Subject: Walking trainer for rehabilitation wards

Hello,

We sell equipment to stroke wards and clinics and want to add a virtual-reality walking trainer: a wheeled cart with two pneumatic foot cuffs. A seated or lying patient sees himself walk, while air presses each sole at heel, arch, ball and toes in step with the picture. We expect to sell 100 a year. One should cost us no more than 6,000 euros complete, and we can't carry large tooling costs.

The picture walks at 75 to 120 steps a minute. Each pressure point must raise a 5 kg share of a resting leg by at least 8 mm, on at most 70 kPa. Feet are up to 270 mm long and rest about 400 mm in front of the cart. Whatever touches the foot must come out for washing. If a patient kicks, the hose must let go below 50 N.

The cart must pass a 900 mm doorway, park in 800 mm of depth, stay under 1,500 mm high and weigh at most 75 kg. Nurses lean on the worktop, which should be 800 to 1,050 mm up: allow 400 N. Bags land on any open shelf: 150 N at a corner. We also need an open compartment for an A4 binder, 320 x 290 x 80 mm and 30 N. A spilled cup must not reach the electronics.

We supply the computer (300 x 190 x 114 mm, 5 kg, 350 W), a 24 inch monitor (550 x 325 mm, 3.5 kg, VESA 100), a headset and a wireless keyboard. The monitor must swing through at least 100 degrees and stay where it is put.

Supply is 230 V, 520 W at most. IEC 60601-1 applies, including its sideways push of 15% of the weight. A stop button must release all air from the cuffs, as must a power failure, and a single fault must not defeat the button.

Regards,
Product management

## Design

**What the numbers ask**

1. *Load cases.* A 5 kg share of a leg is 49 N on one pad. At 75 steps a minute a step lasts 0.8 s, so each of four points has 0.2 s; at 120 it has 0.125 s. The worst lean is 400 N on the worktop's front edge or a corner. The worst push is sideways at the monitor's top.

**A cart that is open at the front**

2. *One column at the rear.* A closed cabinet of 600 x 450 x 600 mm in 1.5 mm steel has 1.8 m² of sheet and weighs 21 kg. An aluminium extrusion of 96 x 60 mm, 535 long, weighs 2.7 kg and leaves the front free, so the pneumatic unit slides out for service. A lean at the front edge acts about 370 mm from the column's axis: 148 N m, or about 6 MPa in its section. T-slots take shelf, compartment and mains boxes without welding.

3. *A cast base.* The front and rear legs meet the hub at different angles. Welded tube would need mitred cuts and a jig for every cart. One sand-casting pattern gives channel legs with 8 mm walls and a raised hub in A356. Only the seats and holes are machined.

4. *Base width against tipping.* With the casters trailing inward, the wheels touch on average 187 mm from the middle. A push 1,310 mm up then tips the cart at 187/1,310 = 14% of its weight, or a little less with the monitor swung to that side. A wider base would pass 15%, but trailing outward the brake pedals already reach 38 mm past the shelf, where people walk. A sign stops no fall, so the base must be widened all the same: the wheels have to touch at least 200 mm out, 15% of 1,329 mm, plus the shift of the centre of gravity with the monitor swung. The pedals then stand out further, which is still to be checked. Toward front and rear the wheels touch 203 mm out, so under 4 mm is left each way. Swinging the monitor shifts the centre of gravity there by at least 3.5 kg x 131 mm / 57 kg = 8 mm: 15% is missed toward one of them at least, and the wheels must move out there too.

**Leaning on a thin cover**

5. *Load path.* The lid is 3 mm ABS. Four ribs and two spars, 30 x 8 mm, are bonded under it and bear in four bosses on aluminium pillars. These stand on a 10 mm aluminium head plate on the column, so most of the lean bypasses the tub. At the front edge the front pillars carry 522 N. Beside the computer's air opening 144 mm of plate remains: 522 N x 142 mm gives 31 MPa. A lean on a front corner puts about 650 N on one half of it: 77 MPa.

6. *Spills.* The post's slot in the lid has a 6 mm raised rim that runs on down the lid's back. A rubber collar on the post laps over it, so water falls outside the tub. At the back it lands on the transformer, whose inlet and vents face the rear. That needs a drip hood, which isn't in the model yet.

7. *Heat.* For 350 W and a 10 K rise, air must flow at about 30 L/s. It enters through the tub's floor; two 92 mm fans blow it out at the rear.

8. *Covers and cost.* Tub, lid, shelf skin, plinth and unit shells are vacuum formed in ABS. Injection moulds for covers up to 620 mm wide would have to be paid off over a few hundred carts. Forming asks for draft, here 3 degrees on tub, lid and shelf, and for round edges; the openings are routed or drilled afterwards.

**Pressing a sole within a thin shoe**

9. *Chambers.* At 50 kPa, 49 N plus up to 20 N of pull from the stretched cover needs 1,400 mm², a piston of 42 mm. With 10 mm stroke its barrel alone would stand over 10 mm high. A PVC bladder with a rolling fold lies 6 mm flat. Those under heel, arch and ball measure 66 x 46 mm, press with 2,080 mm² and give 104 N; the toe's, 66 x 42 mm, gives 92 N. At 72 x 56 mm the larger ones would give 147 N, but take 0.14 s to fill, and at 120 steps a point has only 0.125 s.

10. *Valves in the cart.* Four valves would add 280 g to each shoe, each 50 mm tall. I put all eight on one manifold and accept the delay of 1.9 m of tube.

11. *Air supply.* A press takes up to 40 ml of free air, tube included. At 120 steps that is 480 presses, or about 19 L/min. The oil-free compressor gives 40 at 3,000 rpm; the controller runs it at 1,800 only, which gives about 24. A two-litre receiver evens out the flow, a proportional valve sets 10 to 70 kPa, and a relief valve opens at 80.

12. *Quiet mounting.* Four springs of 1.5 N/mm under 2.6 kg bounce at 8 Hz, well below the pump's 30 Hz.

13. *A shoe that comes apart.* One fabric wrap runs under the platform and takes the chambers' reaction. The air insole lies loose in it, and its knit cover pulls off for washing. Two magnets hold the hose's plug at the cuff and should part at about 30 N.

**A monitor that stays put**

14. *Post and arm.* A monitor fixed to the post can't turn to both patient and therapist, and a gas-spring arm pays for height travel that nobody asked for. A 255 mm arm swings and pans through 120 degrees each. Disc springs press nylon washers: 2 x 950 N x 0.25 x 14.9 mm gives 7 N m. The tilt holds about 4 N m against 3.5 kg x 9.81 x 70 mm = 2.4 N m.

**Stopping and supply**

15. *Stop.* Each of the button's two break contacts holds one of two relays in series in the supply to valves and compressor. The processor starts only after it has seen both channels open and close. Without power the valves' springs vent every chamber. Alone, they would leave a pad pressed if its valve stuck open, and all of them if a single silencer clogged. So a ninth spring-return valve, at the manifold's inlet and on the same supply, cuts off the receiver and vents the manifold's supply side, and the exhaust has a silencer at each end.

16. *Mains.* With the compressor at full speed, computer 350 W, monitor 20 W and about 150 W for the pneumatic unit would make 520 W, and leave nothing for the transformer's own losses. At 1,800 rpm the compressor saves at most 16/40 of its 96 W, or 38 W, and the vent valve takes 5 W: about 487 W. The 660 VA isolating transformer weighs 6.5 kg, so it sits low on the column.

**How the pieces are made**

- Steel sheet, cut and folded: shelf tray, compartment, carrier, chassis.
- Aluminium, milled: arm, tilt head, manifold, hose connectors.
- Turned: pivot sleeves, pillars, nipples.
- Soft parts: fabric, foam and rubber cut from sheet; chambers vacuum formed and welded by radio frequency.
- Bought: casters, compressor, receiver, valves, power supply, fans and fasteners. The customer supplies computer, monitor, headset and keyboard.

**Cables and hoses**

- Mains rises inside the column to an outlet box. Monitor leads run through the post and a clip under the arm, with slack for its joints.
- Each hose holds four 5 x 3.5 mm tubes in a 13 mm sleeve, 1.5 m long. Hooks under the tub take hoses and leads for moving.

**Assembly and service**

1. Casters and column onto the base; then transformer, shelf and compartment.
2. Build the pneumatic unit on a bench, test it for leaks, and fit its shell.
3. Carrier, head plate and tub onto the column; then post, computer, pillars, lid and collar.
4. Arm, tilt head and monitor.
5. Slide the unit onto the shelf and fit four M6 screws from below. It comes off the same way.
6. Put the insoles into the sewn cuffs, plug in the hoses, and check the heel-to-toe order: the valve leads fit each other's sockets.

**Check against the brief**

- Cost 6,000 euros: not costed. Formed covers, folded sheet and one casting pattern serve it.
- 5 kg raised by 8 mm at no more than 70 kPa: 10 mm stroke, at least 92 N at 50 kPa; to be tested on a leg.
- 75 to 120 steps: not yet shown at 75, missed at the top. With 40 ml a press instead of the 53 of chambers of 72 x 56 mm, a chamber fills in 0.14 x 40/53 = 0.11 s, which suits 120 steps too. But a lightly loaded pad takes up to 0.24 x 40/53 = 0.18 s to vent: within the 0.2 s at 75, but by too little for an estimate, and not within the 0.125 s at 120, where it may still overlap the next. To be timed on a leg.
- Feet of 270 mm: met, insole 280 mm.
- Feet 400 mm in front: met. The hose drops about 0.55 m and leaves 0.95 m on the floor; the farther cuff needs 0.8 to 0.9 m, so little slack remains.
- Washing: met. The insole comes out and its cover pulls off; the fabric shoe, free of its hose, is washed too.
- Release below 50 N: about 30 N, to be tested.
- Doorway 900 mm: met, about 760 mm with the monitor centred and hoses plugged in.
- Depth 800 mm: met, 718 mm with all pedals outward.
- Height 1,500 mm: met, 1,329 mm at full tilt.
- Mass 75 kg: estimated 57 kg, to be weighed.
- Worktop height: met, 938 mm.
- 400 N lean: to be tested. In DX51D the carrier might start to yield locally beside the post at 375 N, so it is folded from S350GD. Even if DX51D is credited with 250 MPa, that raises the limit to 375 x 350/250 = 525 N.
- 150 N on a shelf corner: first local yield is estimated near 200 N, at the compartment's upper bend. That margin is thin; to be tested.
- Binder: met, the opening is 334 x 98 mm and about 308 mm deep. Its 30 N load: to be tested.
- Computer and monitor: met. The computer fits with 2 mm left under the lid's bosses, and the bracket has VESA 100 holes.
- Spilled cup: missed at the transformer until it has its hood, see 6; the rest to be tested.
- Monitor swing of 100 degrees: met, 120. Holding: to be tested.
- 230 V, 520 W: to be measured. The sum in 16 leaves 520 - 487 = 33 W at most for the transformer's own losses, or about 7%.
- Sideways push of 15%: missed, 14% at best, until the base is wider and longer. The rest of IEC 60601-1: to be tested.
- Stop and power failure: both vent every chamber by design, while the receiver keeps its air. Single fault: met by design for a stuck chamber valve and a clogged silencer, see 15. Missed for a squeezed tube, which keeps its pad pressed until the hose is pulled off the cuff; a second way out for the air there has to be worked out. Other faults to be tested.

**Open points**

The model below doesn't have the wider base yet.

- It holds up the release. To be worked out are the centre of gravity with the monitor swung, from that the place of the wheels to the sides, front and rear, then the casting's hub and longer legs, and pedals that nobody trips over.
- So does the venting of a lightly loaded pad at 120 steps. Valves, barbs and tubes need wider bores than their 3 to 3.5 mm; the size is to be worked out.
- So do the transformer's missing drip hood and the second way out for the air behind a squeezed tube.

design.py (build123d, millimetres) builds the pieces and their assembly, and ends with product, the parts list, where each made piece names the folder of its shop programs. Part 1 of 4:

FILE: design.py
"""ReviVR walking trainer: a cart with computer, monitor and headset, a pneumatic unit, and two foot cuffs of four air chambers each."""

import functools
import math

from build123d import *


X, Y, Z = Vector(1, 0, 0), Vector(0, 1, 0), Vector(0, 0, 1)
CUT, KEEP = Mode.SUBTRACT, Mode.INTERSECT
SIDES = (-1, 1)
FAR = 400  # reach of a cut that goes right through


def grid(dx, dy, x=0, y=0):
    """The corners of a pattern dx by dy about (x, y)."""
    return [(x + i * dx / 2, y + j * dy / 2) for j in SIDES for i in SIDES]


def row(count, pitch, middle=0):
    return [middle + (k - (count - 1) / 2) * pitch for k in range(count)]


def polar(radius, angle, x=0, y=0):
    return x + radius * math.cos(math.radians(angle)), y + radius * math.sin(math.radians(angle))


# ---- Standards
CLEAR = {3: 3.4, 4: 4.5, 5: 5.5, 6: 6.6, 8: 9}  # ISO 273, medium
CORE = {3: 2.5, 4: 3.3, 5: 4.2, 6: 5, 8: 6.8, 12: 10.2}  # tap drills
COUNTERBORE = {3: 6}
CAP_HEAD = {3: (5.5, 2.5), 4: (7, 3), 5: (8.5, 4), 6: (10, 5), 8: (13, 6)}  # ISO 4762: head, key
BUTTON_HEAD = {3: (5.7, 1.65, 2), 4: (7.6, 2.2, 2.5), 5: (9.5, 2.75, 3), 6: (10.5, 3.3, 4)}  # ISO 7380: head, height, key
CLINCH_HOLE, CLINCH_BODY = {3: 4.2, 4: 5.4}, {3: (6.3, 1.5), 4: (7.9, 2)}
G18, G14 = 9.73, 13.16  # ISO 228: G1/8 and G1/4
PITCH = {3: 0.5, 4: 0.7, 5: 0.8, 6: 1, 8: 1.25, 12: 1.75, G18: 0.907, G14: 1.337}
GROMMET_HOLE = 32  # a moulded IEC 60320 cord end passes
SKIN, TRIM = 3, 10  # wall of the formed ABS covers, and how far they are formed past their rims
STEP_ROUND, FLOOR_ROUND = (3.5, 1.3), (5, 2.6)  # outside and inside a formed step, and the edge of a floor
THIN, SHEET, THICK, PLATE = 1.5, 2, 3, 6  # steel gauges
EDGE_BREAK, INSERT_L, NIPPLE_L = 0.5, 8, 6

# ---- Casters: the origin lies on the swivel axis, on the floor, and the wheel trails toward +x
WHEEL_D, WHEEL_W, TRAIL, AXLE_D = 125, 32, 42, 10
CASTER_H, STEM_D, STEM_L = 165, 12, 25  # M12 stem
HOOD_W, HOOD_TOP, HOOD_R, HUB_CAP_D = 58, 150, 55, 46
PEDAL_PIN, PEDAL_PIN_D, PEDAL_TRAVEL = (34, 135), 6, 12
CASTER_HEADING = -58

# ---- Base: the origin lies in the plane of the caster seats
FRONT_CASTER, REAR_CASTER = (235, -245), (222, 245)
CASTERS = [(s * x, y) for x, y in (FRONT_CASTER, REAR_CASTER) for s in SIDES]
LEG_ROOT, LEG_W, LEG_H = (62, 105), 58, 47
HUB_REACH, HUB_LEG_W, HUB_H, HUB_Y = 0.62, 68, 57, (62, 178)  # the hub runs out along this share of each leg
HUB_HALF, BASE_RIM, BASE_H, BASE_WALL, BASE_DRAFT = 116, 2, 60, 8, 6
SEAT_D, STEM_TAP, STEM_DRILL = 44, 28, 34
HUB_POCKET, HUB_FLOOR, SPOT_D, BASE_BORE = (116, 84), 44, 20, 36

# ---- Column
COLUMN_W, COLUMN_D, COLUMN_R, COLUMN_Y, COLUMN_WALL = 96, 60, 6, 120, 3
COLUMN_Z, COLUMN_L, COLUMN_HOLE = CASTER_H + BASE_H, 535, (COLUMN_W + 2, COLUMN_D + 2, COLUMN_R + 1)
COLUMN_PAD = (COLUMN_W + 10, COLUMN_D + 10, COLUMN_R + 5)
COLUMN_FRONT, COLUMN_BACK = COLUMN_Y - COLUMN_D / 2, COLUMN_Y + COLUMN_D / 2
SLOT_X, SLOT_W, SLOT_LIP, SLOT_ROOM = 30, 8.2, 3, (16, 7)  # slot 8 for M6 nuts
COLUMN_PORTS, PORT_TAP = grid(78, 22), 24
COLUMN_BOLTS = [(x, y + COLUMN_Y) for x, y in COLUMN_PORTS]
COLUMN_CABLE_Z, COLUMN_CABLE_D = (292, 680), 16

# ---- Shelf and cubby
SHELF_Z, SHELF_H, SHELF_HALF, SHELF_Y = 410, 30, 311, (-256, 196)
SHELF_BOWS, SHELF_CORNER, SHELF_EDGE = (26, 4, 8), 34, 8
TRAY_Z, TRAY_HALF, TRAY_FRONT, TRAY_H = SHELF_Z - SKIN, 215, -230, 40
TRAY_SCREW_Z = 388
BEARER_HALF, BEARER_FLANGE, BEARER_WEB, BEARER_SCREW_Z = 286, 26, (47, 20), (370, 394)  # its web at the column and at the tips
BEARER_EDGE = [(COLUMN_W, -BEARER_WEB[0], 20), (BEARER_HALF, -BEARER_WEB[1], 6)]  # x, z, radius
CUBBY_Z, CUBBY_HALF, CUBBY_FRONT, CUBBY_FLANGE, CUBBY_LIP = 267, 179, -225, 29, 12
CUBBY_H, CUBBY_OPEN, CUBBY_NOTCH = TRAY_Z - SHEET - CUBBY_Z, 100, (84, 68, 36)
CUBBY_LIP_Z, CUBBY_SILL, CUBBY_START = 5, (CUBBY_HALF - CUBBY_LIP - 2 - CUBBY_NOTCH[0], 8), CUBBY_FRONT + 2 * THIN + 1  # a sill's length and drop; the front edge of floor and walls
NOTCH_EDGE = [(CUBBY_NOTCH[0], CUBBY_START), (CUBBY_NOTCH[1], CUBBY_FRONT + CUBBY_NOTCH[2], 12)]  # x, y, radius
CUBBY_STUDS = grid(390, 250, 0, -70)
CUBBY_SCREW_Z, CUBBY_LAP, DRIVER_HOLE = (308, 345), 25, 12

# ---- Upper housing: the origin lies under the carrier
HEAD_PLATE = 10
CARRIER_Z = COLUMN_Z + COLUMN_L + HEAD_PLATE
TUB_HALF, TUB_Y, TUB_BOWS, TUB_CORNER = 283, (-240, 218), (20, 0, 4), 28  # at the rim
TUB_RIM, TUB_DRAFT, BELLY, BELLY_HALF, KEEL = 138, 3, 12, 188, (14, 1800)  # the belly bows toward a keel: its depth and radius
BAND, BAND_TOP, TONGUE = 4, 28, (84, 108)  # the recessed lower band, and the half widths of the tongue that parts it
PC_BUTTON, PC_BUTTON_D, NICHE_R = (-197, 46), 22, 25
NICHE_SAG = 0.03  # the wall's bow across the button's nut
LID_Z, LID_H, LID_LAP, LID_EDGE, LID_DRAFT = 886, 52, 5, 10, 3
BEAD, BEAD_H, LID_ARCH, LID_SPAN = 4, 10, 14, 245
WORKTOP = LID_Z + LID_H
COAMING, COAMING_Y, COAMING_H = (136, 106, 10), 176, 6  # at its foot; the raised rim round the post's slot runs on down the lid's back
APRON, APRON_T, APRON_BEND, APRON_GRIP = (140, 122, 228, 46), 3, 5, 1  # the post collar: its width, front edge, back and hanging tail
HOOK_X, HOOK_Y, HOOK_REACH, HOOK_DROP, HOOK_MOUTH, HOOK_BAR = 204, -15, 56, 44, 25, 6
HOOK_SCREWS = (16, 36)
CARRIER_HALF, CARRIER_Y, CARRIER_H = 246, (-188, 197), 22
LID_RIB, LID_RIBS, RIB_STEP = (30, 8), row(4, 92, -27), 16  # height, thickness; y of each; the step clears the tub's rim
RIB_SLOT = LID_RIB[1] + 0.5  # laps and bosses take sheet that is 0.35 over its thickness
PILLARS, PILLAR_D, PILLAR_BORE = [(s * 160, y) for y in (LID_RIBS[0], LID_RIBS[-1]) for s in SIDES], 15, 7
PILLAR_THREAD, STUD_NECK, PILLAR_STUD = (12, 1), (10.6, 2), HEAD_PLATE
LID_INSERT, INSERT_HEAD = (8, 12), (11, 1.5)
BOSS_D, BOSS_H, BOSS_PILOT, BOSS_BORE = 30, 47, (PILLAR_D + 1, 3.5), (LID_INSERT[0], 15)
PILLAR_L = WORKTOP - SKIN - BOSS_H + BOSS_PILOT[1] - INSERT_HEAD[1] - CARRIER_Z
HOOK_BOLTS = [(s * HOOK_X, HOOK_Y + y) for s in SIDES for y in HOOK_SCREWS]
TUB_SCREWS = HOOK_BOLTS + grid(2 * HOOK_X, 330)
INTAKES, INTAKE = [(s * 214, y) for s in SIDES for y in row(9, 14, -90)], (36, 7)
TOP_FANS, TOP_FAN, TOP_FAN_PITCH, FAN_H, FAN_SAG = [(s * 139, 82) for s in SIDES], 92, 82.5, 25, 0.1  # x, z on the rear wall, and its bow across a fan
LOUVRE_W, LOUVRES = 8, [(2 * round(math.sqrt((TOP_FAN / 2 - 2) ** 2 - z**2)), z) for z in row(7, 12)]  # length and height of each
BELLY_PORT_AT, BELLY_PORT = (2, 68), (80, 28)
CABLE_PORTS = [(x, BELLY_PORT_AT[1]) for x in row(2, 40, BELLY_PORT_AT[0])]
HEAD_HALF, HEAD_Y, HEAD_SCREWS = 172, (-178, 190), [(s * 150, 70) for s in SIDES]
PC_SIZE, PC_Y, PC_FEET = (300, 190, 108), -83, 6
PC_LUGS, STRAP_W = grid(322, 104), 20
DUCT, DUCT_SEAL = (200, 120, 10), (12, 8)  # the air way under the computer; width and free height of its foam seal
GRILLE, GRILLE_SLOT = [(x, y) for x in row(3, 66) for y in row(9, 13, PC_Y)], (58, 8)
PC_PORTS = {"mains": (-23, 90), "video": (4, 46), "usb": (27, 92), "headset": (18, 70)}  # x, z
LEAD_D, LEAD_CLIP_Z = 6, 640  # the headset's lead is clamped to the column

# ---- Monitor and its mount
POST, POST_Y, POST_L, POST_R = (90, 40), 165, 317, 4
POST_FOOT, POST_SCREWS, POST_CAP = (140, 50), grid(118, 28), 10
POST_BOLTS = [(x, y + POST_Y) for x, y in POST_SCREWS]
POST_CABLE_Z = (40, 270)
POST_Z, POST_SLOT = CARRIER_Z + SHEET + PLATE, (POST[0] + 8, 100, POST_R + 4)
POST_SLOT_AT = (0, POST_Y - POST[1] / 2 - 4 + POST_SLOT[1] / 2)
ARM_L, ARM_W, ARM_WAIST, ARM_H, ARM_ANGLE = 255, 64, 30, 24, 219
SWING, PAN, TILT = (-10, 110), (-110, 10), (-5, 20)
PIVOT_D, PIVOT_PLAY, THRUST, PIVOT_HEAD = 20, 0.06, 3, (42, 4)
PIVOT_SHIM, PIVOT_SPRING, SPRING_ROOM = (20, 35, 1), (20.4, 40, 1), 1.5  # AS 2035; DIN 2093 C 40, 2.3 high when free, 950 N as fitted
THRUST_RING, BUSH, BUSH_GRIP = (21, 37), (23, 20), 0.05
PIVOT_L, PIVOT_BORE, PIVOT_LEAD = ARM_H + 2 * THRUST + PIVOT_SHIM[2] + SPRING_ROOM, 8.5, 0.3
STOP_R, STOP_D, STOP_L, STOP_OUT, STOP_PLAY = 24, 8, 16, 6, 1
STOP_SLOT, STOP_SCREW_DRILL = (STOP_D + STOP_PLAY, 4.5), 15
DOWEL_HOLE = STOP_D - 0.03
SWING_PIN, PAN_PIN, TILT_PIN, DOWEL_DEEP, TILT_BORE, EAR_W = 180, 90, 18, 12, 8.1, 40
HEAD_REACH, HEAD_NOSE, TILT_Z, EAR_REACH, EAR_END = 19, 26, 12, 33, 16
FRICTION_WASHER, TILT_WASHER, DISC_SPRING = (8.4, 24, 2), (8.4, 16, 1.6), (8.2, 16, 0.9)  # DIN 9021, ISO 7089, DIN 2093 A
CLIP_AT, CLIP_D, CLIP_T = (130, 7), 14, 1.2  # its screw under the arm
MONITOR, BEZEL, PANE_ROOM, MONITOR_DEEP, VESA = (550, 325), 15, 1.5, 50, 100  # VESA MIS-D 100
ARM_Z = POST_Z + POST_L + POST_CAP + THRUST
HEAD_Z = ARM_Z + ARM_H + THRUST
PAN_X, PAN_Y = polar(ARM_L, ARM_ANGLE, 0, POST_Y)
KEYBOARD, KEYBOARD_AT, KEY_PITCH = (370, 140, 20), (-128, -160), 19
MONITOR_SOCKETS = [(x, -76) for x in (60, 95)]
VISOR, HEADSET_AT, HEADSET_H, BAND_HALF = (194, 96, 114), (180, -145), 182, 106
VISOR_ROWS = [(48, 6, 38), (24, 0, 40), (-8, 0, 40), (-26, 6, 40), (-38, 18, 36), (-45, 34, 30), (-48, 52, 24)]  # y, what its height lacks, corner
HANK_AT, HANK_D, HANK_TURNS = (132, 130), 108, 6
CAMERA_X, CAMERA_Z, CAMERA_D, HEADSET_LEAD, STRAP_RING = 33, 62, 22, (108, 130, 114), (21, 32, 4)

# ---- Mains on the column
TRANSFORMER, TRANSFORMER_Z = (240, 150, 85), 250
OUTLET_BOX, OUTLET_BOX_Z = (264, 52, 68), 644
OUTLET_X, LUG, REAR_ENTRY = (-98, -68, 98), 12, (24, 12)

# ---- Pneumatic unit: the origin lies on the shelf, in the seam of the two shells
UNIT_Y, UNIT_H, UNIT_BACK, SEAM_Z, SEAM_GAP = -82, 287, 144, 32, 0.15
UNIT_ROWS = [  # z, half width at the seam, half width at the corners, depth of the front, its bow
    (0, 238, 206, 143, 4),
    (60, 235, 208, 146, 7),
    (120, 223, 207, 149, 13),
    (180, 222, 209, 151, 21),
    (240, 233, 218, 151, 27),
    (300, 235, 219, 149, 30),
]
UNIT_CORNER, UNIT_EDGE, UNIT_CROWN, UNIT_FALL, SEAM_DRAFT = 24, 20, 1500, 15, 3
FACET_Z, FACET_LEAN, FACET_EDGE = 200, 33, 10
SEAM_STRIP, SEAM_LINE = (25, 2), [(234.5, 34), (232.5, 49, 60), (210.5, 153, 260), (233.5, 265, 15), (0, 298, UNIT_CROWN)]  # x, z, radius inside the shells
ROOF_CLIPS, ROOF_CLIP, ROOF_EYE, ROOF_SAG = [(24, -64), (150, -26)], (19, 3), 9, 0.06  # x, y; base; bore; the roof's bow across the base
UNIT_BUTTON, UNIT_BUTTON_D, LAMPS, LAMP_D = 44, 19, (32, 48), 6  # the way up the facet; x of the lamps
PLINTH_SCREWS, PLINTH_STANDOFF = [(s * 125, -10) for s in SIDES], (4, 7.1, 14)
PLINTH_FLOOR, PLINTH_DRAFT, FOOT_DRAFT = SEAM_Z + THIN - PLINTH_STANDOFF[2] - SKIN, 16, 22
FOOT_INNER, FOOT_SCREWS = (152, 88), grid(332, 224)
WINDOW, WINDOW_Z, SHELL_SCREWS = (320, 208, 10), 120, grid(344, 150, 0, 136)  # open below, so that the shell lifts off past the plugs
SOCKET, SOCKET_R, SOCKET_AT, SOCKET_L = (62, 48), 5, (196, 45, 163), 14
SOCKET_HOLE = (SOCKET[0] + 2, SOCKET[1] + 2, SOCKET_R + 1)
PLUG_L, PLUG_HOOD_L, HOSE_D, TUBE_D = 42, 54, 13, 5  # four polyurethane tubes 5 x 3.5 in each braided sleeve
PLUG_GROOVE, PLUG_GROOVES = (3, 1), (22, 33)  # width, depth; where each begins
HOSES, HOSE_TAIL, SHRINK_SLEEVE = [(x, 0) for x in row(2, 18)], 32, (14, 30)  # in the plug's hood; the bare tubes at each cuff, and what binds the sleeve's end to them
HOSE_WAYS = (  # the corners of each hose, 1.5 m long, as it hangs and lies
    [(392, -46, 506), (392, -42, 375), (342, -34, 195), (372, -36, 7), (388, -340, 7), (335, -440, 7), (170, -420, 7), (0, -520, 7), (-152, -540, 7)],
    [(400, -26, 516), (428, -16, 360), (396, 4, 160), (430, 4, 7), (432, -250, 7), (474, -440, 7), (562, -640, 7), (390, -668, 7), (310, -698, 7)],
)

# ---- Cuffs: the origin lies on the floor under the middle of the sole, the toe toward -y
# Each is a washable fabric shoe. An air insole in a cover of its own lies loose in it, and the hose plugs into the insole's edge.
CUFF_AT = {"left": (-57, -700, -2), "right": (94, -742, -10)}  # x, y, heading
SOLE_L, SOLE_HALF, TOE_HALF, BALL_Y, HEEL_R, WELT = 280, 50, 38, -70, 36, 5  # for feet up to 270 long
OUTSOLE, CLOTH, LOWER_LINER, PLATFORM, FILM, FOLD_H, TOP_LINER = 2, 2, 10, 4, 0.5, 6, 1  # the layers from below
LINER_Z = OUTSOLE + CLOTH
PLATFORM_Z = LINER_Z + LOWER_LINER
FILM_Z = PLATFORM_Z + PLATFORM
CHAMBER_Z = FILM_Z + FILM
ALLOWANCE, SNIP, INSOLE_TILT = 12, 0.4, 14  # of seams and hems; the cut beside a fold; tilted so far, the insole clears the heel collar
CUFF_HALF, WALL_Z, PILE = SOLE_HALF + WELT + CLOTH, LINER_Z + CLOTH, 0.5  # over the wrap; where its walls begin; hook and loop between two layers
VAMP_END, VAMP_H, VAMP_EDGE, TOE_SEAM_Z = BALL_Y, 65, 18, 22
TOE_LINE = [(25, -141, 15), (42, -127, 15), (51, -69)]  # x, y, radius inside the toe band
INSOLE = [(20, -SOLE_L / 2), (40, -124), (SOLE_HALF, -62), (SOLE_HALF, 104), (39, 129), (14, SOLE_L / 2)]  # straight sides, for the cover to fold over
VAMP_FOLDS, VAMP_SLANT = [(-94, VAMP_H), (-106, 60), (-117, 60), (-130, 54)], 12  # y, z of the top line
FLAP_Y, FLAP_LEAN, FLAP_W, FLAP_H, FLAP_R = 18, 18, 80, 90, 25  # closed as drawn, the flaps leave 66 over the footbed at the instep and 50 at the ball
COLLAR_END, COLLAR_TOP, CUFF_STRAP_W, STRAP_ROOT = 24, 65, 38, 18
WING_Y, WING_LEAN, WING_H, BACK_STAY = 106, 35, 80, 26
ANKLE_STRAP_ROOT, ANKLE_STRAP_TOP, ANKLE_LAP = 36, 128, 84  # along the wings; the tabs cross 107 to 139 ahead of the heel
CHAMBERS = {"heel": 92, "arch": 22, "metatarsal": -43, "toe": -100}  # y of each
CHAMBER, TOE_CHAMBER, CHAMBER_R, FOLD_W, WELD_RIM, STROKE = (66, 46), (66, 42), 16, 8, 3, 10
FOLD_DRAFT, PAD_H, ELBOW_D, ELBOW_BODY, ELBOW_L, ELBOW_SLOT = 6, FOLD_H - 2 * FILM, 12, 7, 12, (13, 19)
ELBOWS = {"heel": (0, 92, -90), "arch": (0, 27, 0), "metatarsal": (11, -43, 90), "toe": (0, -100, 90)}  # x, y, heading
FITTING, FITTING_L, FITTING_Y, FITTING_R = (70, LOWER_LINER), 14, 27, 1
CUFF_PLUG, CUFF_PLUG_L, CUFF_PLUG_R, SHANK_SEAT, PLUG_ROOM = (50, LOWER_LINER), 17, 3, 9, 2
FITTING_SCREWS, SUNK_HEAD, HEAD_WAY = row(2, 60), 6.72, 7  # ISO 10642 M3, and its way through the film
FITTING_PORTS, MAGNET_AT = {"metatarsal": -20, "toe": -10, "arch": 0, "heel": 20}, 10  # along the fitting: the plug fits one way round only
CUFF_PORTS, MAGNET, MAGNET_PLAY = [(x, 0) for x in FITTING_PORTS.values()], (7, 5), 0.1
TUBE_Z = LINER_Z + LOWER_LINER / 2

# ---- Inside the pneumatic unit
FLOOR_Z, PANEL_Y = SEAM_Z + THIN, UNIT_BACK - SKIN - THIN  # inner faces of the chassis
CHASSIS_HALF, CHASSIS_FRONT, PANEL_TOP, FOOT_PILLAR_D = 184, -131, 234, 16
FLOOR_FLANGE, SIDE_FLANGE_Y, FLOOR_RIB, FLOOR_RIB_Y = 10, 120, (364, 24), 46
SHELL_BLOCK, BLOCK_SCREWS = (76, -114, 14), [(s * 25, -121) for s in SIDES]  # width, y of its back, height
TANK_D, TANK_L, TANK_WALL, TANK_BOSS, STRAP_PAD = 100, 290, 2, 6, 3  # two litres
PAD_SQUEEZED = STRAP_PAD - 0.5  # under the receiver
TANK_AT = (-10, -58, FLOOR_Z + PAD_SQUEEZED + TANK_D / 2)
TANK_PORTS, TANK_BANDS, BAND_SCREW = {"check": -116, "relief": -56, "sensor": -20}, (-86, 86), 62
COMPRESSOR_AT, MOUNTS, MOUNT_D, MOUNT_H = (-98, 56), grid(120, 80), 22, 26
PUMP_HEAD, PUMP_HEAD_X, PUMP_PORT_Z, PUMP_FOOT = 58, -46, 121, 3
DELIVERY_LOOP = [(-132, -24, 244), (-190, -76, 244)]
MAT = (150, 88, 8)
SUPPLY, SUPPLY_AT, SUPPLY_SCREWS = (130, 86, 43), (88, 58), grid(110, 66)
DECK_Z, DECK_X, DECK_Y, DECK_LEG_Y = 146, 5, (-104, 84), (16, 80)
DECK_SCREWS = [(DECK_X - 11, y) for y in row(2, 44, sum(DECK_LEG_Y) / 2)]
UPRIGHT_Y, UPRIGHT_TOP, UPRIGHT_FOOT = (-36, 80), 192, 36
UPRIGHT_SCREWS, DECK_SIDE_SCREWS = [(172, y) for y in (-22, 66)], [(y, 130) for y in (-22, 66)]
MANIFOLD, MANIFOLD_AT, GASKET, GASKET_SQUEEZED = (44, 180, 32), (68, -10), 1, 0.8
VALVE_Z = MANIFOLD[2] + GASKET_SQUEEZED
VALVES, VALVE, VALVE_FLANGE, VALVE_SCREW_X, VALVE_PORT = row(8, 18), (26, 15, 50), 8, 18, 4
GALLERY_X, GALLERY_Z, GALLERY_D, OUTLET_Z, PIPE_TAP = 9, 22, 8.8, 9, 8  # pressure at +x, exhaust at -x
SMALL_TAP, SMALL_DRILL, OUTLET_DRILL = 9, 12, 25
AIR_PORTS, AIR_BORE, PORT_SEAT, PORT_MOUTH = [(x, s * 6) for x in row(4, 11) for s in SIDES], 3.5, (7.5, 8), 8.3
SPOUT, SPOUT_SHANK, RING_GROOVE, RING_Z, PRESS = (7.3, 7.5), (6, 8), (5.1, 2), -5, 0.025  # O-rings 5 x 1.5, squeezed by a fifth
KEY_D, KEY_SHANK, KEY_OUT, KEY_NOSE, KEY_MOUTH = 6, 10, 13, (3, 3), 8.2
DETENT_Z, DETENT_DEEP, DETENT_BALL, PLUNGER_L, PLUNGER_TRAVEL = -7, 0.6, 3, 12, 0.9
BARB_ROOM, BARB_D, BARB_BORE, BARB_THREAD, BARB_TAP, BARB_L, PUSH_IN_L = (44, 24), 6, 3, 5, 6.5, 10, 16
SOCKET_SCREWS, PLUG_KEYS = [(s * 26.5, 0) for s in SIDES], [(14, s * 16) for s in SIDES]
SOCKET_GRIP, HOOD_END, HOOD_PILOT, SCREW_SINK = 7, 8, (2.3, 12), 32
FERRULE, SLIP, BOARD_HOLE = (HOSE_D, 16, 7), 0.2, 3.2
SLEEVE_END = PLUG_L + PLUG_HOOD_L - HOOD_END - FERRULE[2]
DRAIN_AT, DRAIN_X, DRAIN_H, DRAIN_THREAD = (-144, 62), -198, 14, 8
UNIT_FAN, UNIT_FAN_PITCH, UNIT_FAN_AT = 120, 105, (-90, 136)
INLET, INLET_AT, INLET_PITCH = (48, 28), (122, 104), 40  # IEC 60320 C14 with switch and fuses
USB, USB_AT, USB_PITCH = (14, 13), (66, 104), 29  # USB type B
UNIT_EARTH, TOP_EARTH = (24, 104), (120, 45)
BOARD, BOARD_AT, BOARD_T, STANDOFF_L = (150, 90), (81, 183), 1.6, 8
BOARD_SCREWS = [(x, s * 40) for x in row(3, 70) for s in SIDES]
VALVE_PLUGS = [(x, 37) for x in (50, -50, 38, -38, 26, -26, 14, -14)]
BOARD_PLUGS = {"fan": (-64, 24), "sensor": (-64, 10), "compressor": (-62, -29), "power": (-16, -34), "usb": (22, -36),
               "regulator": (62, -24), "cuff sensor": (63, -4), "lamps": (63, 10), "stop": (63, 24), "vent": (44, 22)}
UNIT_FAN_SCREWS = grid(UNIT_FAN_PITCH, UNIT_FAN_PITCH, *UNIT_FAN_AT)
INLET_SCREWS = [(INLET_AT[0], z) for z in row(2, INLET_PITCH, INLET_AT[1])]
USB_SCREWS = [(x, USB_AT[1]) for x in row(2, USB_PITCH, USB_AT[0])]
VENT, VENTS = (5, 20), [(x, 63) for x in row(16, 9, 76)]
MANIFOLD_SCREWS, FOOT_PILLAR_L, HOOD_CORNER, BOARD_R = grid(28, 160), SEAM_Z - SKIN, 5.5, 3
SUPPLY_TUBE, REGULATOR_PORT, CHECK_H, FEED_H, CUFF_SENSOR = 6, (26, 21), 27, 16, (14, 28)
INLET_DEEP, USB_DEEP, BUTTON_L, LAMP_L, SENSOR_L, LUG_T, LUG_L = 28, 22, 30, 14, 44, 0.8, 16
MAINS_PLUG, DATA_PLUG, PLUG_IN, PLUG_OUT, PLUG_GRIP = (22, 16), (12, 8), 8, 26, 0.06


# ---------------------------------------------------------------- Features


def block(x0, x1, y0, y1, z0, z1, mode=Mode.ADD):
    with Locations(((x0 + x1) / 2, (y0 + y1) / 2, (z0 + z1) / 2)):
        Box(abs(x1 - x0), abs(y1 - y0), abs(z1 - z0), mode=mode)


def facing(point, way, x_way=None):
    """A place at point whose z runs along way."""
    return Location(Plane(Vector(point), x_dir=x_way or (Y if abs(Vector(way).X) > 0.9 else X), z_dir=way))


def rods(points, way, d, length, mode=Mode.ADD):
    """A cylinder from each point along way."""
    with Locations(*[facing(point, way) for point in points]):
        Cylinder(d / 2, length, align=(Align.CENTER, Align.CENTER, Align.MIN), mode=mode)


def drill(points, way, d, depth):
    rods(points, way, d, depth, CUT)


def pierce(points, d):
    """Holes along z, right through."""
    drill([(x, y, -FAR) for x, y in points], Z, d, 2 * FAR)


def level(z):
    return Plane.XY.offset(z)


def front(y):
    """A sketch plane (x, z) at y; it faces -y."""
    return Plane.XZ.offset(-y)


def side(x):
    """A sketch plane (y, z) at x; it faces +x."""
    return Plane.YZ.offset(x)


def outline(points, plane=Plane.XY, inset=0):
    """A polygon of corners (u, v) or (u, v, radius)."""
    with BuildSketch(plane) as sketch:
        with BuildLine():
            Polyline(*[point[:2] for point in points], close=True)
        make_face()
        for u, v, *radius in points:
            if radius:
                fillet(sketch.vertices().sort_by_distance((u, v, 0))[0], radius[0])
        if inset:
            offset(amount=-inset, kind=Kind.INTERSECTION)
    return sketch.sketch


def both_sides(points):
    """The right half of an outline, followed by its mirror image."""
    return [*points, *[(-u, *rest) for u, *rest in reversed(points)]]


def pads(plane, points, w, h, r, amount, mode=Mode.ADD, taper=0):
    """Rectangles with corners of radius r about the points, extruded from the plane."""
    with BuildSketch(plane) as sketch, Locations(*points):
        if 2 * r == min(w, h):
            SlotOverall(max(w, h), min(w, h), rotation=0 if w > h else 90)
        else:
            RectangleRounded(w, h, r)
    extrude(sketch.sketch, amount, taper=taper, mode=mode)


def hexagon(flats, z0, z1, mode=Mode.ADD):
    with BuildSketch(level(z0)) as sketch:
        RegularPolygon(flats / 2, 6, major_radius=False)
    extrude(sketch.sketch, z1 - z0, mode=mode)


def turned(points, mode=Mode.ADD):
    """A profile (radius, z) revolved about z."""
    revolve(outline(points, Plane.XZ), Axis.Z, mode=mode)


def folded(plane, points, t, width):
    """A bent strip whose metal lies left of the line through the points. A corner's third number is its inside radius; else that is t."""
    corners = [Vector(*point[:2]) for point in points]
    lefts = [Z.cross(b - a).normalized() for a, b in zip(corners, corners[1:])]
    near, away = [], []
    for point, corner, before, after in zip(points, corners, lefts[:1] + lefts, lefts + lefts[-1:]):
        other = corner + (before + after) * (t / (1 + before.dot(after)))
        inside, turn = point[2] if len(point) > 2 else t, before.cross(after).Z
        radii = ((), ()) if abs(turn) < 1e-9 else ((inside + t,), (inside,)) if turn > 0 else ((inside,), (inside + t,))
        near.append((corner.X, corner.Y, *radii[0]))
        away.append((other.X, other.Y, *radii[1]))
    extrude(outline(near + away[::-1], plane), width, dir=plane.z_dir)


def bowed(z, half, ends, bows, corner, inset=0):
    """Plan of a cover at height z: its front, sides and back bulge by bows, and its corners are round."""
    x, y0, y1 = half - bows[1], ends[0] + bows[0], ends[1] - bows[2]
    corners = [(-x, y0), (x, y0), (x, y1), (-x, y1), (-x, y0)]
    crests = [(0, ends[0]), (half, (y0 + y1) / 2), (0, ends[1]), (-half, (y0 + y1) / 2)]
    with BuildSketch(level(z)) as plan:
        with BuildLine():
            for start, crest, end, bow in zip(corners, crests, corners[1:], (*bows, bows[1])):
                if bow:
                    ThreePointArc(start, crest, end)
                else:
                    Line(start, end)
        make_face()
        fillet(plan.vertices(), corner)
        if inset:
            offset(amount=-inset)
    return plan.sketch


def top_edges(builder):
    return builder.faces().sort_by(Axis.Z)[-1].outer_wire().edges()


def bottom_edges(builder):
    return [edge for face in builder.faces().group_by(Axis.Z)[0] for edge in face.outer_wire().edges()]


def creases(builder, below=FAR, above=-FAR):
    """The sharp edges whose middles lie between two heights."""
    faces = [(face, set(face.edges())) for face in builder.faces()]
    found = []
    for edge in builder.edges():
        normals = [face.normal_at(edge @ 0.5) for face, edges in faces if edge in edges]
        if above < (edge @ 0.5).Z < below and normals[0].dot(normals[-1]) < 0.95:
            found.append(edge)
    return found


# ---------------------------------------------------------------- Base, column and shelf


def legs():
    """Root and tip of each leg."""
    return [(Vector(math.copysign(LEG_ROOT[0], x), LEG_ROOT[1]), Vector(x, y)) for x, y in CASTERS]


def leg_plan(z, width, reach, start=0):
    """The four legs, each from one share of its length to another."""
    with BuildSketch(level(z)) as plan:
        for root, tip in legs():
            a, b = root + (tip - root) * start, root + (tip - root) * reach
            SlotCenterPoint((a + b) / 2, b, width)
    return plan.sketch


@functools.cache
def base_pockets():
    """The channels under the legs, and the pocket under the hub."""
    with BuildPart() as pocket:
        pads(level(BASE_RIM), [(0, COLUMN_Y)], *HUB_POCKET, 16, HUB_FLOOR - 2 - BASE_RIM, taper=BASE_DRAFT)
        fillet(top_edges(pocket), 4)
    pockets = [pocket.part]
    for root, tip in legs():
        way, step = (tip - root).normalized(), root + (tip - root) * HUB_REACH
        runs = [(root + way * 62, step - way * 4, HUB_LEG_W, HUB_H)]
        if tip.Y < 0:
            runs.append((step + way * 50, tip - way * 42, LEG_W, LEG_H))
        for a, b, width, height in runs:
            with BuildPart() as pocket:
                with BuildSketch(level(BASE_RIM)):
                    SlotCenterPoint((a + b) / 2, b, width - 2 * BASE_WALL)
                extrude(amount=height - BASE_RIM - BASE_WALL, taper=BASE_DRAFT)
                fillet(top_edges(pocket), 5)
            pockets.append(pocket.part)
    return pockets


@functools.cache
def base_casting():
    """The base as it leaves the sand, without machining stock: channel legs, open below, under a raised hub."""
    with BuildPart() as hub:
        with BuildSketch(level(BASE_RIM)) as plan:
            add(leg_plan(0, HUB_LEG_W, HUB_REACH))
            with Locations((0, sum(HUB_Y) / 2)):
                Rectangle(2 * HUB_HALF, HUB_Y[1] - HUB_Y[0])
            fillet([v for v in plan.vertices() if abs(v.X) < HUB_HALF + 1 and HUB_Y[0] - 1 < v.Y < HUB_Y[1] + 1], 36)
        extrude(amount=HUB_H - BASE_RIM, taper=BASE_DRAFT)
        fillet(top_edges(hub), 8)
    with BuildPart() as casting:
        with BuildSketch(level(BASE_RIM)):
            add(leg_plan(0, LEG_W, 1, HUB_REACH))
        extrude(amount=LEG_H - BASE_RIM, taper=BASE_DRAFT)
        fillet(casting.edges().group_by(Axis.Z)[-1], 8)
        add(hub.part)
        pads(level(HUB_H - 1), [(0, COLUMN_Y)], *COLUMN_PAD, BASE_H - HUB_H + 1, taper=BASE_DRAFT)
        with BuildSketch(level(BASE_RIM)), Locations(*CASTERS):
            Circle(SEAT_D / 2)
        extrude(amount=-BASE_RIM, taper=BASE_DRAFT)
        fillet(creases(casting, BASE_H - 1, BASE_RIM + 1), 2)
        add(base_pockets(), mode=CUT)
    return casting.part


def make_base():
    with BuildPart() as base:
        add(base_casting())
        drill(CASTERS, Z, STEM_D, STEM_TAP)
        drill(CASTERS, Z, CORE[STEM_D], STEM_DRILL)
        drill(COLUMN_BOLTS, Z, SPOT_D, HUB_FLOOR)
        pierce(COLUMN_BOLTS, CLEAR[8])
        pierce([(0, COLUMN_Y)], BASE_BORE)
    return base.part


def column_section():
    """Extrusion with two slots on each broad face, four screw ports and a cable way."""
    room_w, room_d = SLOT_ROOM
    x_slot, y_slot = SLOT_X - room_w / 2 - COLUMN_WALL, COLUMN_D / 2 - SLOT_LIP - room_d - COLUMN_WALL
    x_wall, y_wall = COLUMN_W / 2 - COLUMN_WALL, COLUMN_D / 2 - COLUMN_WALL
    x_port, y_port = (v - 7 for v in COLUMN_PORTS[-1])
    quarter = [(x_wall, y_port, 1), (x_port, y_port, 5), (x_port, y_slot, 1), (x_slot, y_slot, 3), (x_slot, y_wall, 1)]
    with BuildSketch() as section:
        RectangleRounded(COLUMN_W, COLUMN_D, COLUMN_R)
        with Locations(*grid(2 * SLOT_X, COLUMN_D - 2 * SLOT_LIP - room_d)):
            RectangleRounded(room_w, room_d, 1, mode=CUT)
        with Locations(*grid(2 * SLOT_X, COLUMN_D - SLOT_LIP)):
            Rectangle(SLOT_W, SLOT_LIP, mode=CUT)
        fillet([v for v in section.vertices() if abs(abs(abs(v.X) - SLOT_X) - SLOT_W / 2) < 0.01], 0.5)
        add(outline(both_sides([(u, -v, r) for u, v, r in reversed(quarter)] + quarter)), mode=CUT)
        with Locations(*COLUMN_PORTS):
            Circle(CORE[8] / 2, mode=CUT)
    return section.sketch


def make_column():
    with BuildPart() as column:
        extrude(column_section(), COLUMN_L)
        drill(COLUMN_PORTS, Z, 8, PORT_TAP)
        drill([(x, y, COLUMN_L) for x, y in COLUMN_PORTS], -Z, 8, PORT_TAP)
        drill([(0, COLUMN_D / 2, z - COLUMN_Z) for z in COLUMN_CABLE_Z], -Y, COLUMN_CABLE_D, COLUMN_WALL + 1)
    return column.part


def shelf_body(inset):
    """The shelf as a solid that runs on below its rim, which lies at z = 0."""
    with BuildPart() as body:
        extrude(bowed(-TRIM, SHELF_HALF, SHELF_Y, SHELF_BOWS, SHELF_CORNER, inset), SHELF_H + TRIM - inset, taper=3)
        fillet(top_edges(body), SHELF_EDGE - inset)
    return body.part


def make_shelf_skin():
    with BuildPart() as skin:
        add(shelf_body(0))
        add(shelf_body(SKIN), mode=CUT)
        split(bisect_by=Plane.XY)
        pads(level(0), [(0, COLUMN_Y)], *COLUMN_HOLE, SHELF_H, CUT)
        pierce([(x, y + UNIT_Y) for x, y in FOOT_SCREWS], CLEAR[6])
    return skin.part


def make_cubby():
    """Hat section under the shelf, with a lip on each front edge and a finger notch in its floor."""
    mouth, (sill, drop) = CUBBY_NOTCH[0], CUBBY_SILL
    with BuildPart() as cubby:
        folded(front(COLUMN_FRONT - 2 * SHEET), both_sides([(-CUBBY_HALF - CUBBY_FLANGE, CUBBY_H - THIN), (-CUBBY_HALF, CUBBY_H - THIN), (-CUBBY_HALF, 0)]), THIN, COLUMN_FRONT - 2 * SHEET - CUBBY_START)
        folded(level(CUBBY_LIP_Z), [(CUBBY_HALF - CUBBY_LIP, CUBBY_FRONT), (CUBBY_HALF, CUBBY_FRONT), (CUBBY_HALF, 0)], THIN, CUBBY_OPEN)
        folded(level(CUBBY_LIP_Z), [(-CUBBY_HALF, 0), (-CUBBY_HALF, CUBBY_FRONT), (CUBBY_LIP - CUBBY_HALF, CUBBY_FRONT)], THIN, CUBBY_OPEN)
        extrude(outline(both_sides(NOTCH_EDGE)), THIN, both=True, mode=CUT)
        for x in (-mouth - sill, mouth):
            folded(side(x), [(CUBBY_FRONT + THIN, -drop), (CUBBY_FRONT + THIN, 0), (0, 0)], THIN, sill)
        pierce(CUBBY_STUDS, CLEAR[6])
        pierce([(x, y + UNIT_Y) for x, y in FOOT_SCREWS], DRIVER_HOLE)  # the unit's screws pass on their driver
    return cubby.part


# ---------------------------------------------------------------- Upper housing


def tub_blank(inset):
    """The tub's plan, drawn in toward its floor."""
    top = TUB_RIM + TRIM
    with BuildPart() as blank:
        extrude(bowed(-top, TUB_HALF, TUB_Y, TUB_BOWS, TUB_CORNER, inset), top + 2 * BELLY, taper=TUB_DRAFT)
        mirror(about=Plane.XY, mode=Mode.REPLACE)
    return blank.part


@functools.cache
def tub_body(inset):
    """The tub as a solid: a core with a belly, under a jacket that leaves a band, a tongue and the button's niche."""
    floor, belly = -SKIN, -SKIN - BELLY
    x, z = PC_BUTTON
    with BuildPart() as core:
        add(tub_blank(BAND + inset))
        extrude(outline([(0, belly - KEEL[0], KEEL[1]), *both_sides([(BELLY_HALF - BELLY, belly, 8), (BELLY_HALF, floor, 5), (FAR, floor), (FAR, FAR)])], Plane.XZ, inset), FAR, both=True, mode=KEEP)
        fillet(creases(core, TUB_RIM), FLOOR_ROUND[bool(inset)])
    hem = [(TONGUE[0], belly - 5, 8), (TONGUE[1], BAND_TOP, 14), (FAR, BAND_TOP + 4), (FAR, FAR)]
    niche = [(x - NICHE_R - 4, 0), (x + NICHE_R + 4, 0), (x + NICHE_R - 2, z + NICHE_R, NICHE_R - 1), (x - NICHE_R + 2, z + NICHE_R, NICHE_R - 1)]
    with BuildPart() as body:
        add(tub_blank(inset))
        extrude(outline(both_sides(hem), Plane.XZ, inset), FAR, both=True, mode=KEEP)
        extrude(outline(niche, Plane.XZ, -inset), FAR, dir=-Y, mode=CUT)
        fillet([e for e in creases(body, z) if e.geom_type == GeomType.LINE and abs((e % 0).Y) > 0.99 and abs(e.center().X - x) < 2 * NICHE_R], 7 - inset)
        fillet([e for e in creases(body, TUB_RIM) if abs(e.center().Y) > 1], STEP_ROUND[bool(inset)])
        add(core.part)
    return body.part


def wall_seat(x, z, way):
    """The outside of the tub's front or rear wall at (x, z), its z pointing out of the tub."""
    hits = tub_body(0).find_intersection_points(Axis((x, 0, z), way))
    point, normal = max(hits, key=lambda hit: hit[0].dot(way))
    return Plane(point, x_dir=Z.cross(normal), z_dir=normal)


def button_seat():
    return wall_seat(*PC_BUTTON, -Y)


def fan_seats():
    return [wall_seat(x, z, Y).offset(-FAN_SAG) for x, z in TOP_FANS]


def make_tub():
    """Room air enters by the floor, under the computer and beside it; two fans blow it out through the rear wall, 30 L/s and 10 K warmer."""
    under = level(-FAR)
    with BuildPart() as tub:
        add(tub_body(0))
        add(tub_body(SKIN), mode=CUT)
        split(bisect_by=level(TUB_RIM), keep=Keep.BOTTOM)
        pads(under, [(0, COLUMN_Y)], *COLUMN_HOLE, FAR, CUT)
        for points, (length, width) in (([BELLY_PORT_AT], BELLY_PORT), (INTAKES, INTAKE), (GRILLE, GRILLE_SLOT)):
            pads(under, points, length, width, width / 2, FAR + SKIN, CUT)
        for length, rise in LOUVRES:
            pads(front(0), shifted(TOP_FANS, (0, rise)), length, LOUVRE_W, LOUVRE_W / 2, -FAR, CUT)
        for seat in fan_seats():
            with Locations(seat), GridLocations(TOP_FAN_PITCH, TOP_FAN_PITCH, 2, 2):
                Cylinder(CLEAR[4] / 2, 4 * SKIN, mode=CUT)
        pierce(TUB_SCREWS, CLEAR[5])
        pierce(PILLARS, DRIVER_HOLE)
        with Locations(button_seat()):
            Cylinder(PC_BUTTON_D / 2, 4 * SKIN, mode=CUT)
    return tub.part


def lid_arch(rise):
    """All that lies under the lid's rim, which arches at the front and the back, lifted by rise."""
    with BuildSketch(Plane.XZ) as arch:
        with BuildLine():
            ThreePointArc((-LID_SPAN, rise), (0, LID_ARCH + rise), (LID_SPAN, rise))
            Polyline((LID_SPAN, rise), (FAR, rise), (FAR, -FAR), (-FAR, -FAR), (-FAR, rise), (-LID_SPAN, rise))
        make_face()
        fillet([v for v in arch.vertices() if abs(abs(v.X) - LID_SPAN) < 0.01], 100)
    return arch.sketch


@functools.cache
def lid_body(inset):
    """The lid as a solid with its bead and the coaming; the rim's lowest line lies at z = 0."""
    with BuildPart() as bead:
        extrude(bowed(-TRIM, TUB_HALF, TUB_Y, TUB_BOWS, TUB_CORNER, inset - LID_LAP - BEAD), LID_H, taper=LID_DRAFT)
        extrude(lid_arch(BEAD_H - inset), FAR, both=True, mode=KEEP)
        fillet(creases(bead, above=0), STEP_ROUND[bool(inset)])
    with BuildPart() as coaming:
        w, length, r = COAMING
        pads(level(-TRIM), [(0, COAMING_Y)], w - 2 * inset, length - 2 * inset, r - inset, TRIM + LID_H + COAMING_H - inset, taper=LID_DRAFT)
        fillet(top_edges(coaming), STEP_ROUND[bool(inset)])
    with BuildPart() as body:
        extrude(bowed(-TRIM, TUB_HALF, TUB_Y, TUB_BOWS, TUB_CORNER, inset - LID_LAP), LID_H + TRIM - inset, taper=LID_DRAFT)
        fillet(top_edges(body), LID_EDGE - inset)
        add([bead.part, coaming.part])
    return body.part


def make_lid():
    """The post's slot is open to the rear, and raised to beyond the tub against spills. Unscrewed, the lid lifts off the tub's rim and slides forward under the monitor."""
    with BuildPart() as lid:
        add(lid_body(0))
        add(lid_body(SKIN), mode=CUT)
        extrude(lid_arch(0), FAR, both=True, mode=CUT)
        pads(level(0), [POST_SLOT_AT], *POST_SLOT, FAR, CUT)
    return lid.part


def make_post_collar():
    """Rubber flashing on z = 0: it grips the post, laps over the coaming and hangs over the slot's open end. It slides up the post to free the lid."""
    wide, start, back, tail = APRON
    with BuildPart() as collar:
        folded(side(-wide / 2), [(start, 0), (back, 0, APRON_BEND), (back, -tail)], APRON_T, wide)
        fillet(collar.edges().filter_by(Axis.Z).group_by(Axis.Y)[0] + collar.edges().filter_by(Axis.Y).group_by(Axis.Z)[0], COAMING[2])
        pads(level(0), [(0, POST_Y)], *[size - APRON_GRIP for size in POST], POST_R, APRON_T, CUT)
    return collar.part


def make_right_hook():
    """Cable hook under the tub: a flat J, hanging from a tab."""
    half, neck, knee, drop = 8, 8, 19, HOOK_DROP
    blade = [(-half, 0), (-half, -knee, 6), (24, -drop, 6), (HOOK_REACH, -drop, 5), (HOOK_REACH, -HOOK_MOUTH, 2), (HOOK_REACH - HOOK_BAR, -HOOK_MOUTH, 2),
             (HOOK_REACH - HOOK_BAR, HOOK_BAR - drop, 2), (28, HOOK_BAR - drop, 3), (half, -knee, 3), (half, 0)]
    with BuildPart() as hook:
        extrude(outline(blade, front(0)), THICK, dir=Y)
        block(-half, half, 0, THICK, -neck, 0, CUT)
        folded(side(-half), [(HOOK_SCREWS[1] + half, 0), (0, 0), (0, -neck)], THICK, 2 * half)
        pierce([(0, y) for y in HOOK_SCREWS], CLEAR[4])
    return hook.part


def make_left_hook():
    with BuildPart() as hook:
        add(make_right_hook())
        mirror(about=Plane.YZ, mode=Mode.REPLACE)
    return hook.part


# ---------------------------------------------------------------- Shell of the pneumatic unit


def unit_plan(z, seam_half, corner_half, deep, bow, inset):
    """Half the unit's plan, from just past the seam to its front or back."""
    start, inward = Vector(seam_half, TRIM), Vector(polar(1, 180 - SEAM_DRAFT))
    chord = Vector(corner_half, -deep) - start
    flank = chord.dot(chord) / (2 * chord.dot(inward))
    centre = start + inward * flank
    with BuildSketch(level(z)) as plan:
        with Locations((0, TRIM)):
            Rectangle(2 * FAR, FAR if bow else TRIM + deep - inset, align=(Align.CENTER, Align.MAX))
        for s in SIDES:
            with Locations((s * centre.X, centre.Y)):
                Circle(flank - inset, mode=KEEP)
        if bow:
            radius = (corner_half**2 + bow**2) / (2 * bow)
            with Locations((0, radius - deep - bow)):
                Circle(radius - inset, mode=KEEP)
        fillet(plan.vertices().group_by(Axis.Y)[0], UNIT_CORNER - inset)
    return plan.sketch


def facet():
    """The sloping face that carries the button; its y runs up the slope."""
    return Plane((0, -max(r[3] for r in UNIT_ROWS), FACET_Z), x_dir=X, z_dir=(0, *polar(1, 180 - FACET_LEAN)))


@functools.cache
def unit_body(inset, is_front):
    """One half of the unit as a solid, facing -y: waisted sides under a crowned top."""
    top, reach = UNIT_H - inset, 170
    crown_axis = Axis((0, 0, UNIT_H - UNIT_CROWN), Y)
    with BuildSketch(Plane.YZ) as sky:
        with BuildLine():
            TangentArc((2 * TRIM, top + 1), (-reach, top - UNIT_FALL), tangent=polar(1, 180 + SEAM_DRAFT))
            Polyline((-reach, top - UNIT_FALL), (-reach, FAR), (2 * TRIM, FAR), (2 * TRIM, top + 1))
        make_face()
    with BuildPart() as body:
        loft([unit_plan(z, seam, corner, *((deep - bow, bow) if is_front else (UNIT_BACK, 0)), inset) for z, seam, corner, deep, bow in UNIT_ROWS])
        revolve(sky.sketch.rotate(crown_axis, -10), crown_axis, 20, mode=CUT)
        fillet([e for e in top_edges(body) if e.center().Y < 0], UNIT_EDGE - inset)
        if is_front:
            split(bisect_by=facet().offset(-inset), keep=Keep.BOTTOM)
            fillet(body.faces().filter_by(facet())[0].edges(), FACET_EDGE - inset)
    return body.part

def make_front_shell():
    with BuildPart() as shell:
        add(unit_body(0, True))
        add(unit_body(SKIN, True), mode=CUT)
        block(-FAR, FAR, -FAR, -SEAM_GAP / 2, SEAM_Z, FAR, KEEP)
        with BuildSketch(facet()):
            with Locations((0, UNIT_BUTTON)):
                Circle(UNIT_BUTTON_D / 2)
            with Locations(*[(x, UNIT_BUTTON) for x in LAMPS]):
                Circle(LAMP_D / 2)
        extrude(amount=2 * SKIN, both=True, mode=CUT)
    return shell.part


def make_rear_shell():
    """Drawn facing -y like the front shell, and fitted turned about z."""
    with BuildPart() as shell:
        add(unit_body(0, False))
        add(unit_body(SKIN, False), mode=CUT)
        block(-FAR, FAR, -FAR, -SEAM_GAP / 2, SEAM_Z, FAR, KEEP)
        pads(front(0), [(0, WINDOW_Z)], *WINDOW, FAR, CUT)
        drill([(x, 0, z) for x, z in SHELL_SCREWS], -Y, CLEAR[5], FAR)
        pads(side(0), [(-SOCKET_AT[1], SOCKET_AT[2])], *SOCKET_HOLE, -FAR, CUT)
    return shell.part


def make_seam_strip():
    """Lies behind the whole seam, half on each shell. Methacrylate bonds it and fills the wedge that their draft leaves; clamped to it in a jig, the two walls cure flush."""
    wide, thick = SEAM_STRIP
    *flank, crown = SEAM_LINE
    line = both_sides(flank)
    with BuildPart() as strip:
        folded(front(wide / 2), [*flank, crown, *line[len(flank):]], thick, wide)
    return strip.part


def roof_seats():
    """Under the front shell's roof at each cable clip, z pointing down."""
    hits = [max(unit_body(SKIN, True).find_intersection_points(Axis((x, y, 0), Z)), key=lambda hit: hit[0].Z) for x, y in ROOF_CLIPS]
    return [Location(Plane(point, x_dir=normal.cross(X), z_dir=-normal).offset(ROOF_SAG)) for point, normal in hits]


@functools.cache
def plinth_body(inset):
    """The lower band as a solid that tapers to four corner feet."""
    _, half, corner, deep, bow = UNIT_ROWS[0]
    lean = inset * math.tan(math.radians(45 - FOOT_DRAFT / 2))
    with BuildPart() as feet:
        pads(level(inset), grid(*(2 * v + 150 for v in FOOT_INNER)), 150 - 2 * lean, 150 - 2 * lean, 12 - lean, PLINTH_FLOOR, taper=-FOOT_DRAFT)
        block(-FAR, FAR, -FAR, FAR, PLINTH_FLOOR + inset, FAR)
        fillet([e for e in feet.edges().filter_by(Plane.XY).group_by(Axis.Z)[1] if e.length < FAR], 3 + inset)
    with BuildPart() as body:
        ends, bows = (-deep - 1, UNIT_BACK), (bow + 1, half - corner, 0)
        loft([bowed(z, half, ends, bows, UNIT_CORNER, inset + (SEAM_Z - z) * math.tan(math.radians(PLINTH_DRAFT))) for z in (-2, SEAM_Z + 6)], ruled=True)
        add(feet.part, mode=KEEP)
        fillet(creases(body, SEAM_Z), 4.5 - inset)
    return body.part


def make_plinth():
    with BuildPart() as plinth:
        add(plinth_body(0))
        add(plinth_body(SKIN), mode=CUT)
        split(bisect_by=level(SEAM_Z - SEAM_GAP), keep=Keep.BOTTOM)
        pierce(FOOT_SCREWS, CLEAR[6])
        pierce(PLINTH_SCREWS, CLEAR[5])
        pierce(BLOCK_SCREWS, DRIVER_HOLE)  # the shell's front screws come out through these
    return plinth.part


# ---------------------------------------------------------------- Cuffs


def sole_plan(z, inset=0):
    """One last serves both feet."""
    end = SOLE_L / 2
    return outline(both_sides([(TOE_HALF, -end, 30), (SOLE_HALF, BALL_Y, 150), (SOLE_HALF, end, HEEL_R)]), level(z), inset)


def make_outsole():
    with BuildPart() as sole:
        extrude(sole_plan(0, -WELT), OUTSOLE)
    return sole.part


def straight_sides(plan):
    """For each straight side of a plan, toe first: a sketch plane across its middle, x pointing in and y up, and its length."""
    sides = []
    for edge in plan.edges().filter_by(GeomType.LINE).sort_by(Axis.Y):
        inward = max((Z.cross(edge % 0) * s for s in SIDES), key=(plan.center() - edge.center()).dot)
        sides.append((Plane(edge.center(), inward, inward.cross(Z)), edge.length))
    return sides


def make_toe_band():
    """A strip round the toe. Its notched allowance is turned in and sewn flat on the wrap, while the toe is still open above."""
    line, top = both_sides(TOE_LINE[::-1]), TOE_SEAM_Z + ALLOWANCE
    with BuildPart() as band:
        folded(level(LINER_Z), line, CLOTH, top - LINER_Z)
        for plane, length in straight_sides(outline(line))[:-1]:
            with Locations(plane), Locations((-CLOTH / 2, LINER_Z)):
                Box(CLOTH, 6 * CLOTH, length, mode=CUT)
            folded(plane.offset(SNIP - length / 2), [(-CLOTH, top), (-CLOTH, LINER_Z), (ALLOWANCE, LINER_Z)], CLOTH, length - 2 * SNIP)
    return band.part


@functools.cache
def last_body(inset):
    """The top of the toe as a solid, with soft folds that run aslant; it has room for the toes and their chamber's stroke."""
    back = [(-FAR, -FAR), (FAR, -FAR), (FAR, VAMP_H), *[(y, z, 26) for y, z in VAMP_FOLDS], (-FAR, VAMP_FOLDS[-1][1])]
    *toe, ball = TOE_LINE
    instep = (*[2 * b - a for a, b in zip(toe[-1], ball)], VAMP_EDGE)
    with BuildPart() as body:
        extrude(outline(both_sides([*toe, instep]), level(TOE_SEAM_Z - 5), inset - 2 * CLOTH), VAMP_H)
        extrude(outline(back, Plane.YZ.rotated((0, 0, VAMP_SLANT)), inset), FAR, both=True, mode=KEEP)
        fillet(creases(body, above=TOE_SEAM_Z), VAMP_EDGE - inset)
    return body.part


def make_vamp():
    """Shallow crown of stretch fabric; it laps over the toe band, and is sewn through it."""
    with BuildPart() as vamp:
        add(last_body(0))
        add(last_body(CLOTH), mode=CUT)
        block(-FAR, FAR, -FAR, VAMP_END, TOE_SEAM_Z, FAR, KEEP)
    return vamp.part


def plug_way(x0, x1):
    """Cuts the shoe's side away for the hose's plug."""
    block(x0, x1, *row(2, CUFF_PLUG[0] + 2 * PLUG_ROOM, FITTING_Y), 0, PLATFORM_Z + PLUG_ROOM, CUT)


def make_heel_collar():
    """Sewn through the wrap's wings and its back stay."""
    half, end = SOLE_HALF + WELT, SOLE_L / 2 + WELT
    with BuildPart() as collar:
        folded(level(WALL_Z), both_sides([(half, COLLAR_END), (half, end, HEEL_R + TOP_LINER)]), WELT - TOP_LINER, COLLAR_TOP - WALL_Z)
        fillet(collar.edges().filter_by(Axis.X).group_by(Axis.Y)[0].group_by(Axis.Z)[-1], 20)
        plug_way(-FAR, FAR)
    return collar.part


def leaning(y, lean):
    """A sketch plane across the cuff that stands on the foot of its walls at y, and leans toward the toe, which it faces."""
    return Plane((0, y, WALL_Z), x_dir=X, z_dir=(0, *polar(1, 180 + lean)))


def make_wrap():
    """One blank that runs right under the platform and takes the chambers' thrust: two flaps that open wide and lap over the instep, two wings for the ankle tabs, and a back stay."""
    instep, ankle, heel = leaning(FLAP_Y, FLAP_LEAN), leaning(WING_Y, WING_LEAN), SOLE_L / 2 + WELT + CLOTH
    crown, under, over, flat = CUFF_HALF - CLOTH - FLAP_R, FLAP_H + CLOTH, FLAP_H + 2 * CLOTH + PILE, CUFF_HALF - 2 * CLOTH
    with BuildPart() as wrap:
        folded(instep, [(CUFF_HALF, 0), (CUFF_HALF, over, FLAP_R), (-crown, over)], CLOTH, FLAP_W)
        taper = [(crown - CLOTH, -FLAP_W), (-crown, -FLAP_W), (-crown, -CUFF_STRAP_W)]
        extrude(outline(taper, Plane(instep.origin, X, instep.y_dir)), FAR, dir=instep.y_dir, mode=CUT)
        folded(instep, [(crown, under), (-CUFF_HALF, under, FLAP_R), (-CUFF_HALF, 0)], CLOTH, FLAP_W)
        for x in (CUFF_HALF, CLOTH - CUFF_HALF):
            folded(ankle, [(x, 0), (x, WING_H)], CLOTH, CUFF_STRAP_W)
        split(bisect_by=level(WALL_Z))
        with BuildPart():
            extrude(sole_plan(OUTSOLE, -WELT), CLOTH)
            for s in SIDES:
                block(s * flat, s * FAR, VAMP_END - 1, FAR, 0, WALL_Z, CUT)
            block(-FAR, FAR, heel - 2 * CLOTH, FAR, 0, WALL_Z, CUT)
        folded(side(-BACK_STAY / 2), [(0, OUTSOLE), (heel, OUTSOLE), (heel, COLLAR_TOP)], CLOTH, BACK_STAY)
        for y, lean, width in ((FLAP_Y, FLAP_LEAN, FLAP_W), (WING_Y, WING_LEAN, CUFF_STRAP_W)):
            folded(front(y), both_sides([(-CUFF_HALF, WALL_Z + 1), (-CUFF_HALF, OUTSOLE)]), CLOTH, width / math.cos(math.radians(lean)))
        for s in SIDES:
            plug_way(s * flat, s * FAR)
    return wrap.part


def cuff_strap(tail):
    """Hook-and-loop strap, sewn along the outer flap and led over the instep, where its underside lies at z = 0, to its tail."""
    half = CUFF_HALF + CLOTH
    with BuildPart() as strap:
        folded(front(0), [(half, STRAP_ROOT - FLAP_H), (half, CLOTH, FLAP_R + CLOTH), *tail], CLOTH, CUFF_STRAP_W)
    return strap.part


def make_closed_strap():
    half = CUFF_HALF + CLOTH
    return cuff_strap([(-half, CLOTH, FLAP_R + CLOTH), (-half, STRAP_ROOT - FLAP_H)])


def make_open_strap():
    return cuff_strap([(-36, CLOTH, FLAP_R), (-94, -34, 14), (-98, -56)])


def make_ankle_strap():
    """One of two hook-and-loop tabs, each box-stitched to a wing; they lap in front of the ankle and draw the heel down and back."""
    half = CUFF_HALF + CLOTH
    with BuildPart() as strap:
        folded(front(CUFF_STRAP_W / 2), [(half, ANKLE_STRAP_ROOT - ANKLE_STRAP_TOP), (half, CLOTH, 14), (-ANKLE_LAP / 2, CLOTH)], CLOTH, CUFF_STRAP_W)
    return strap.part
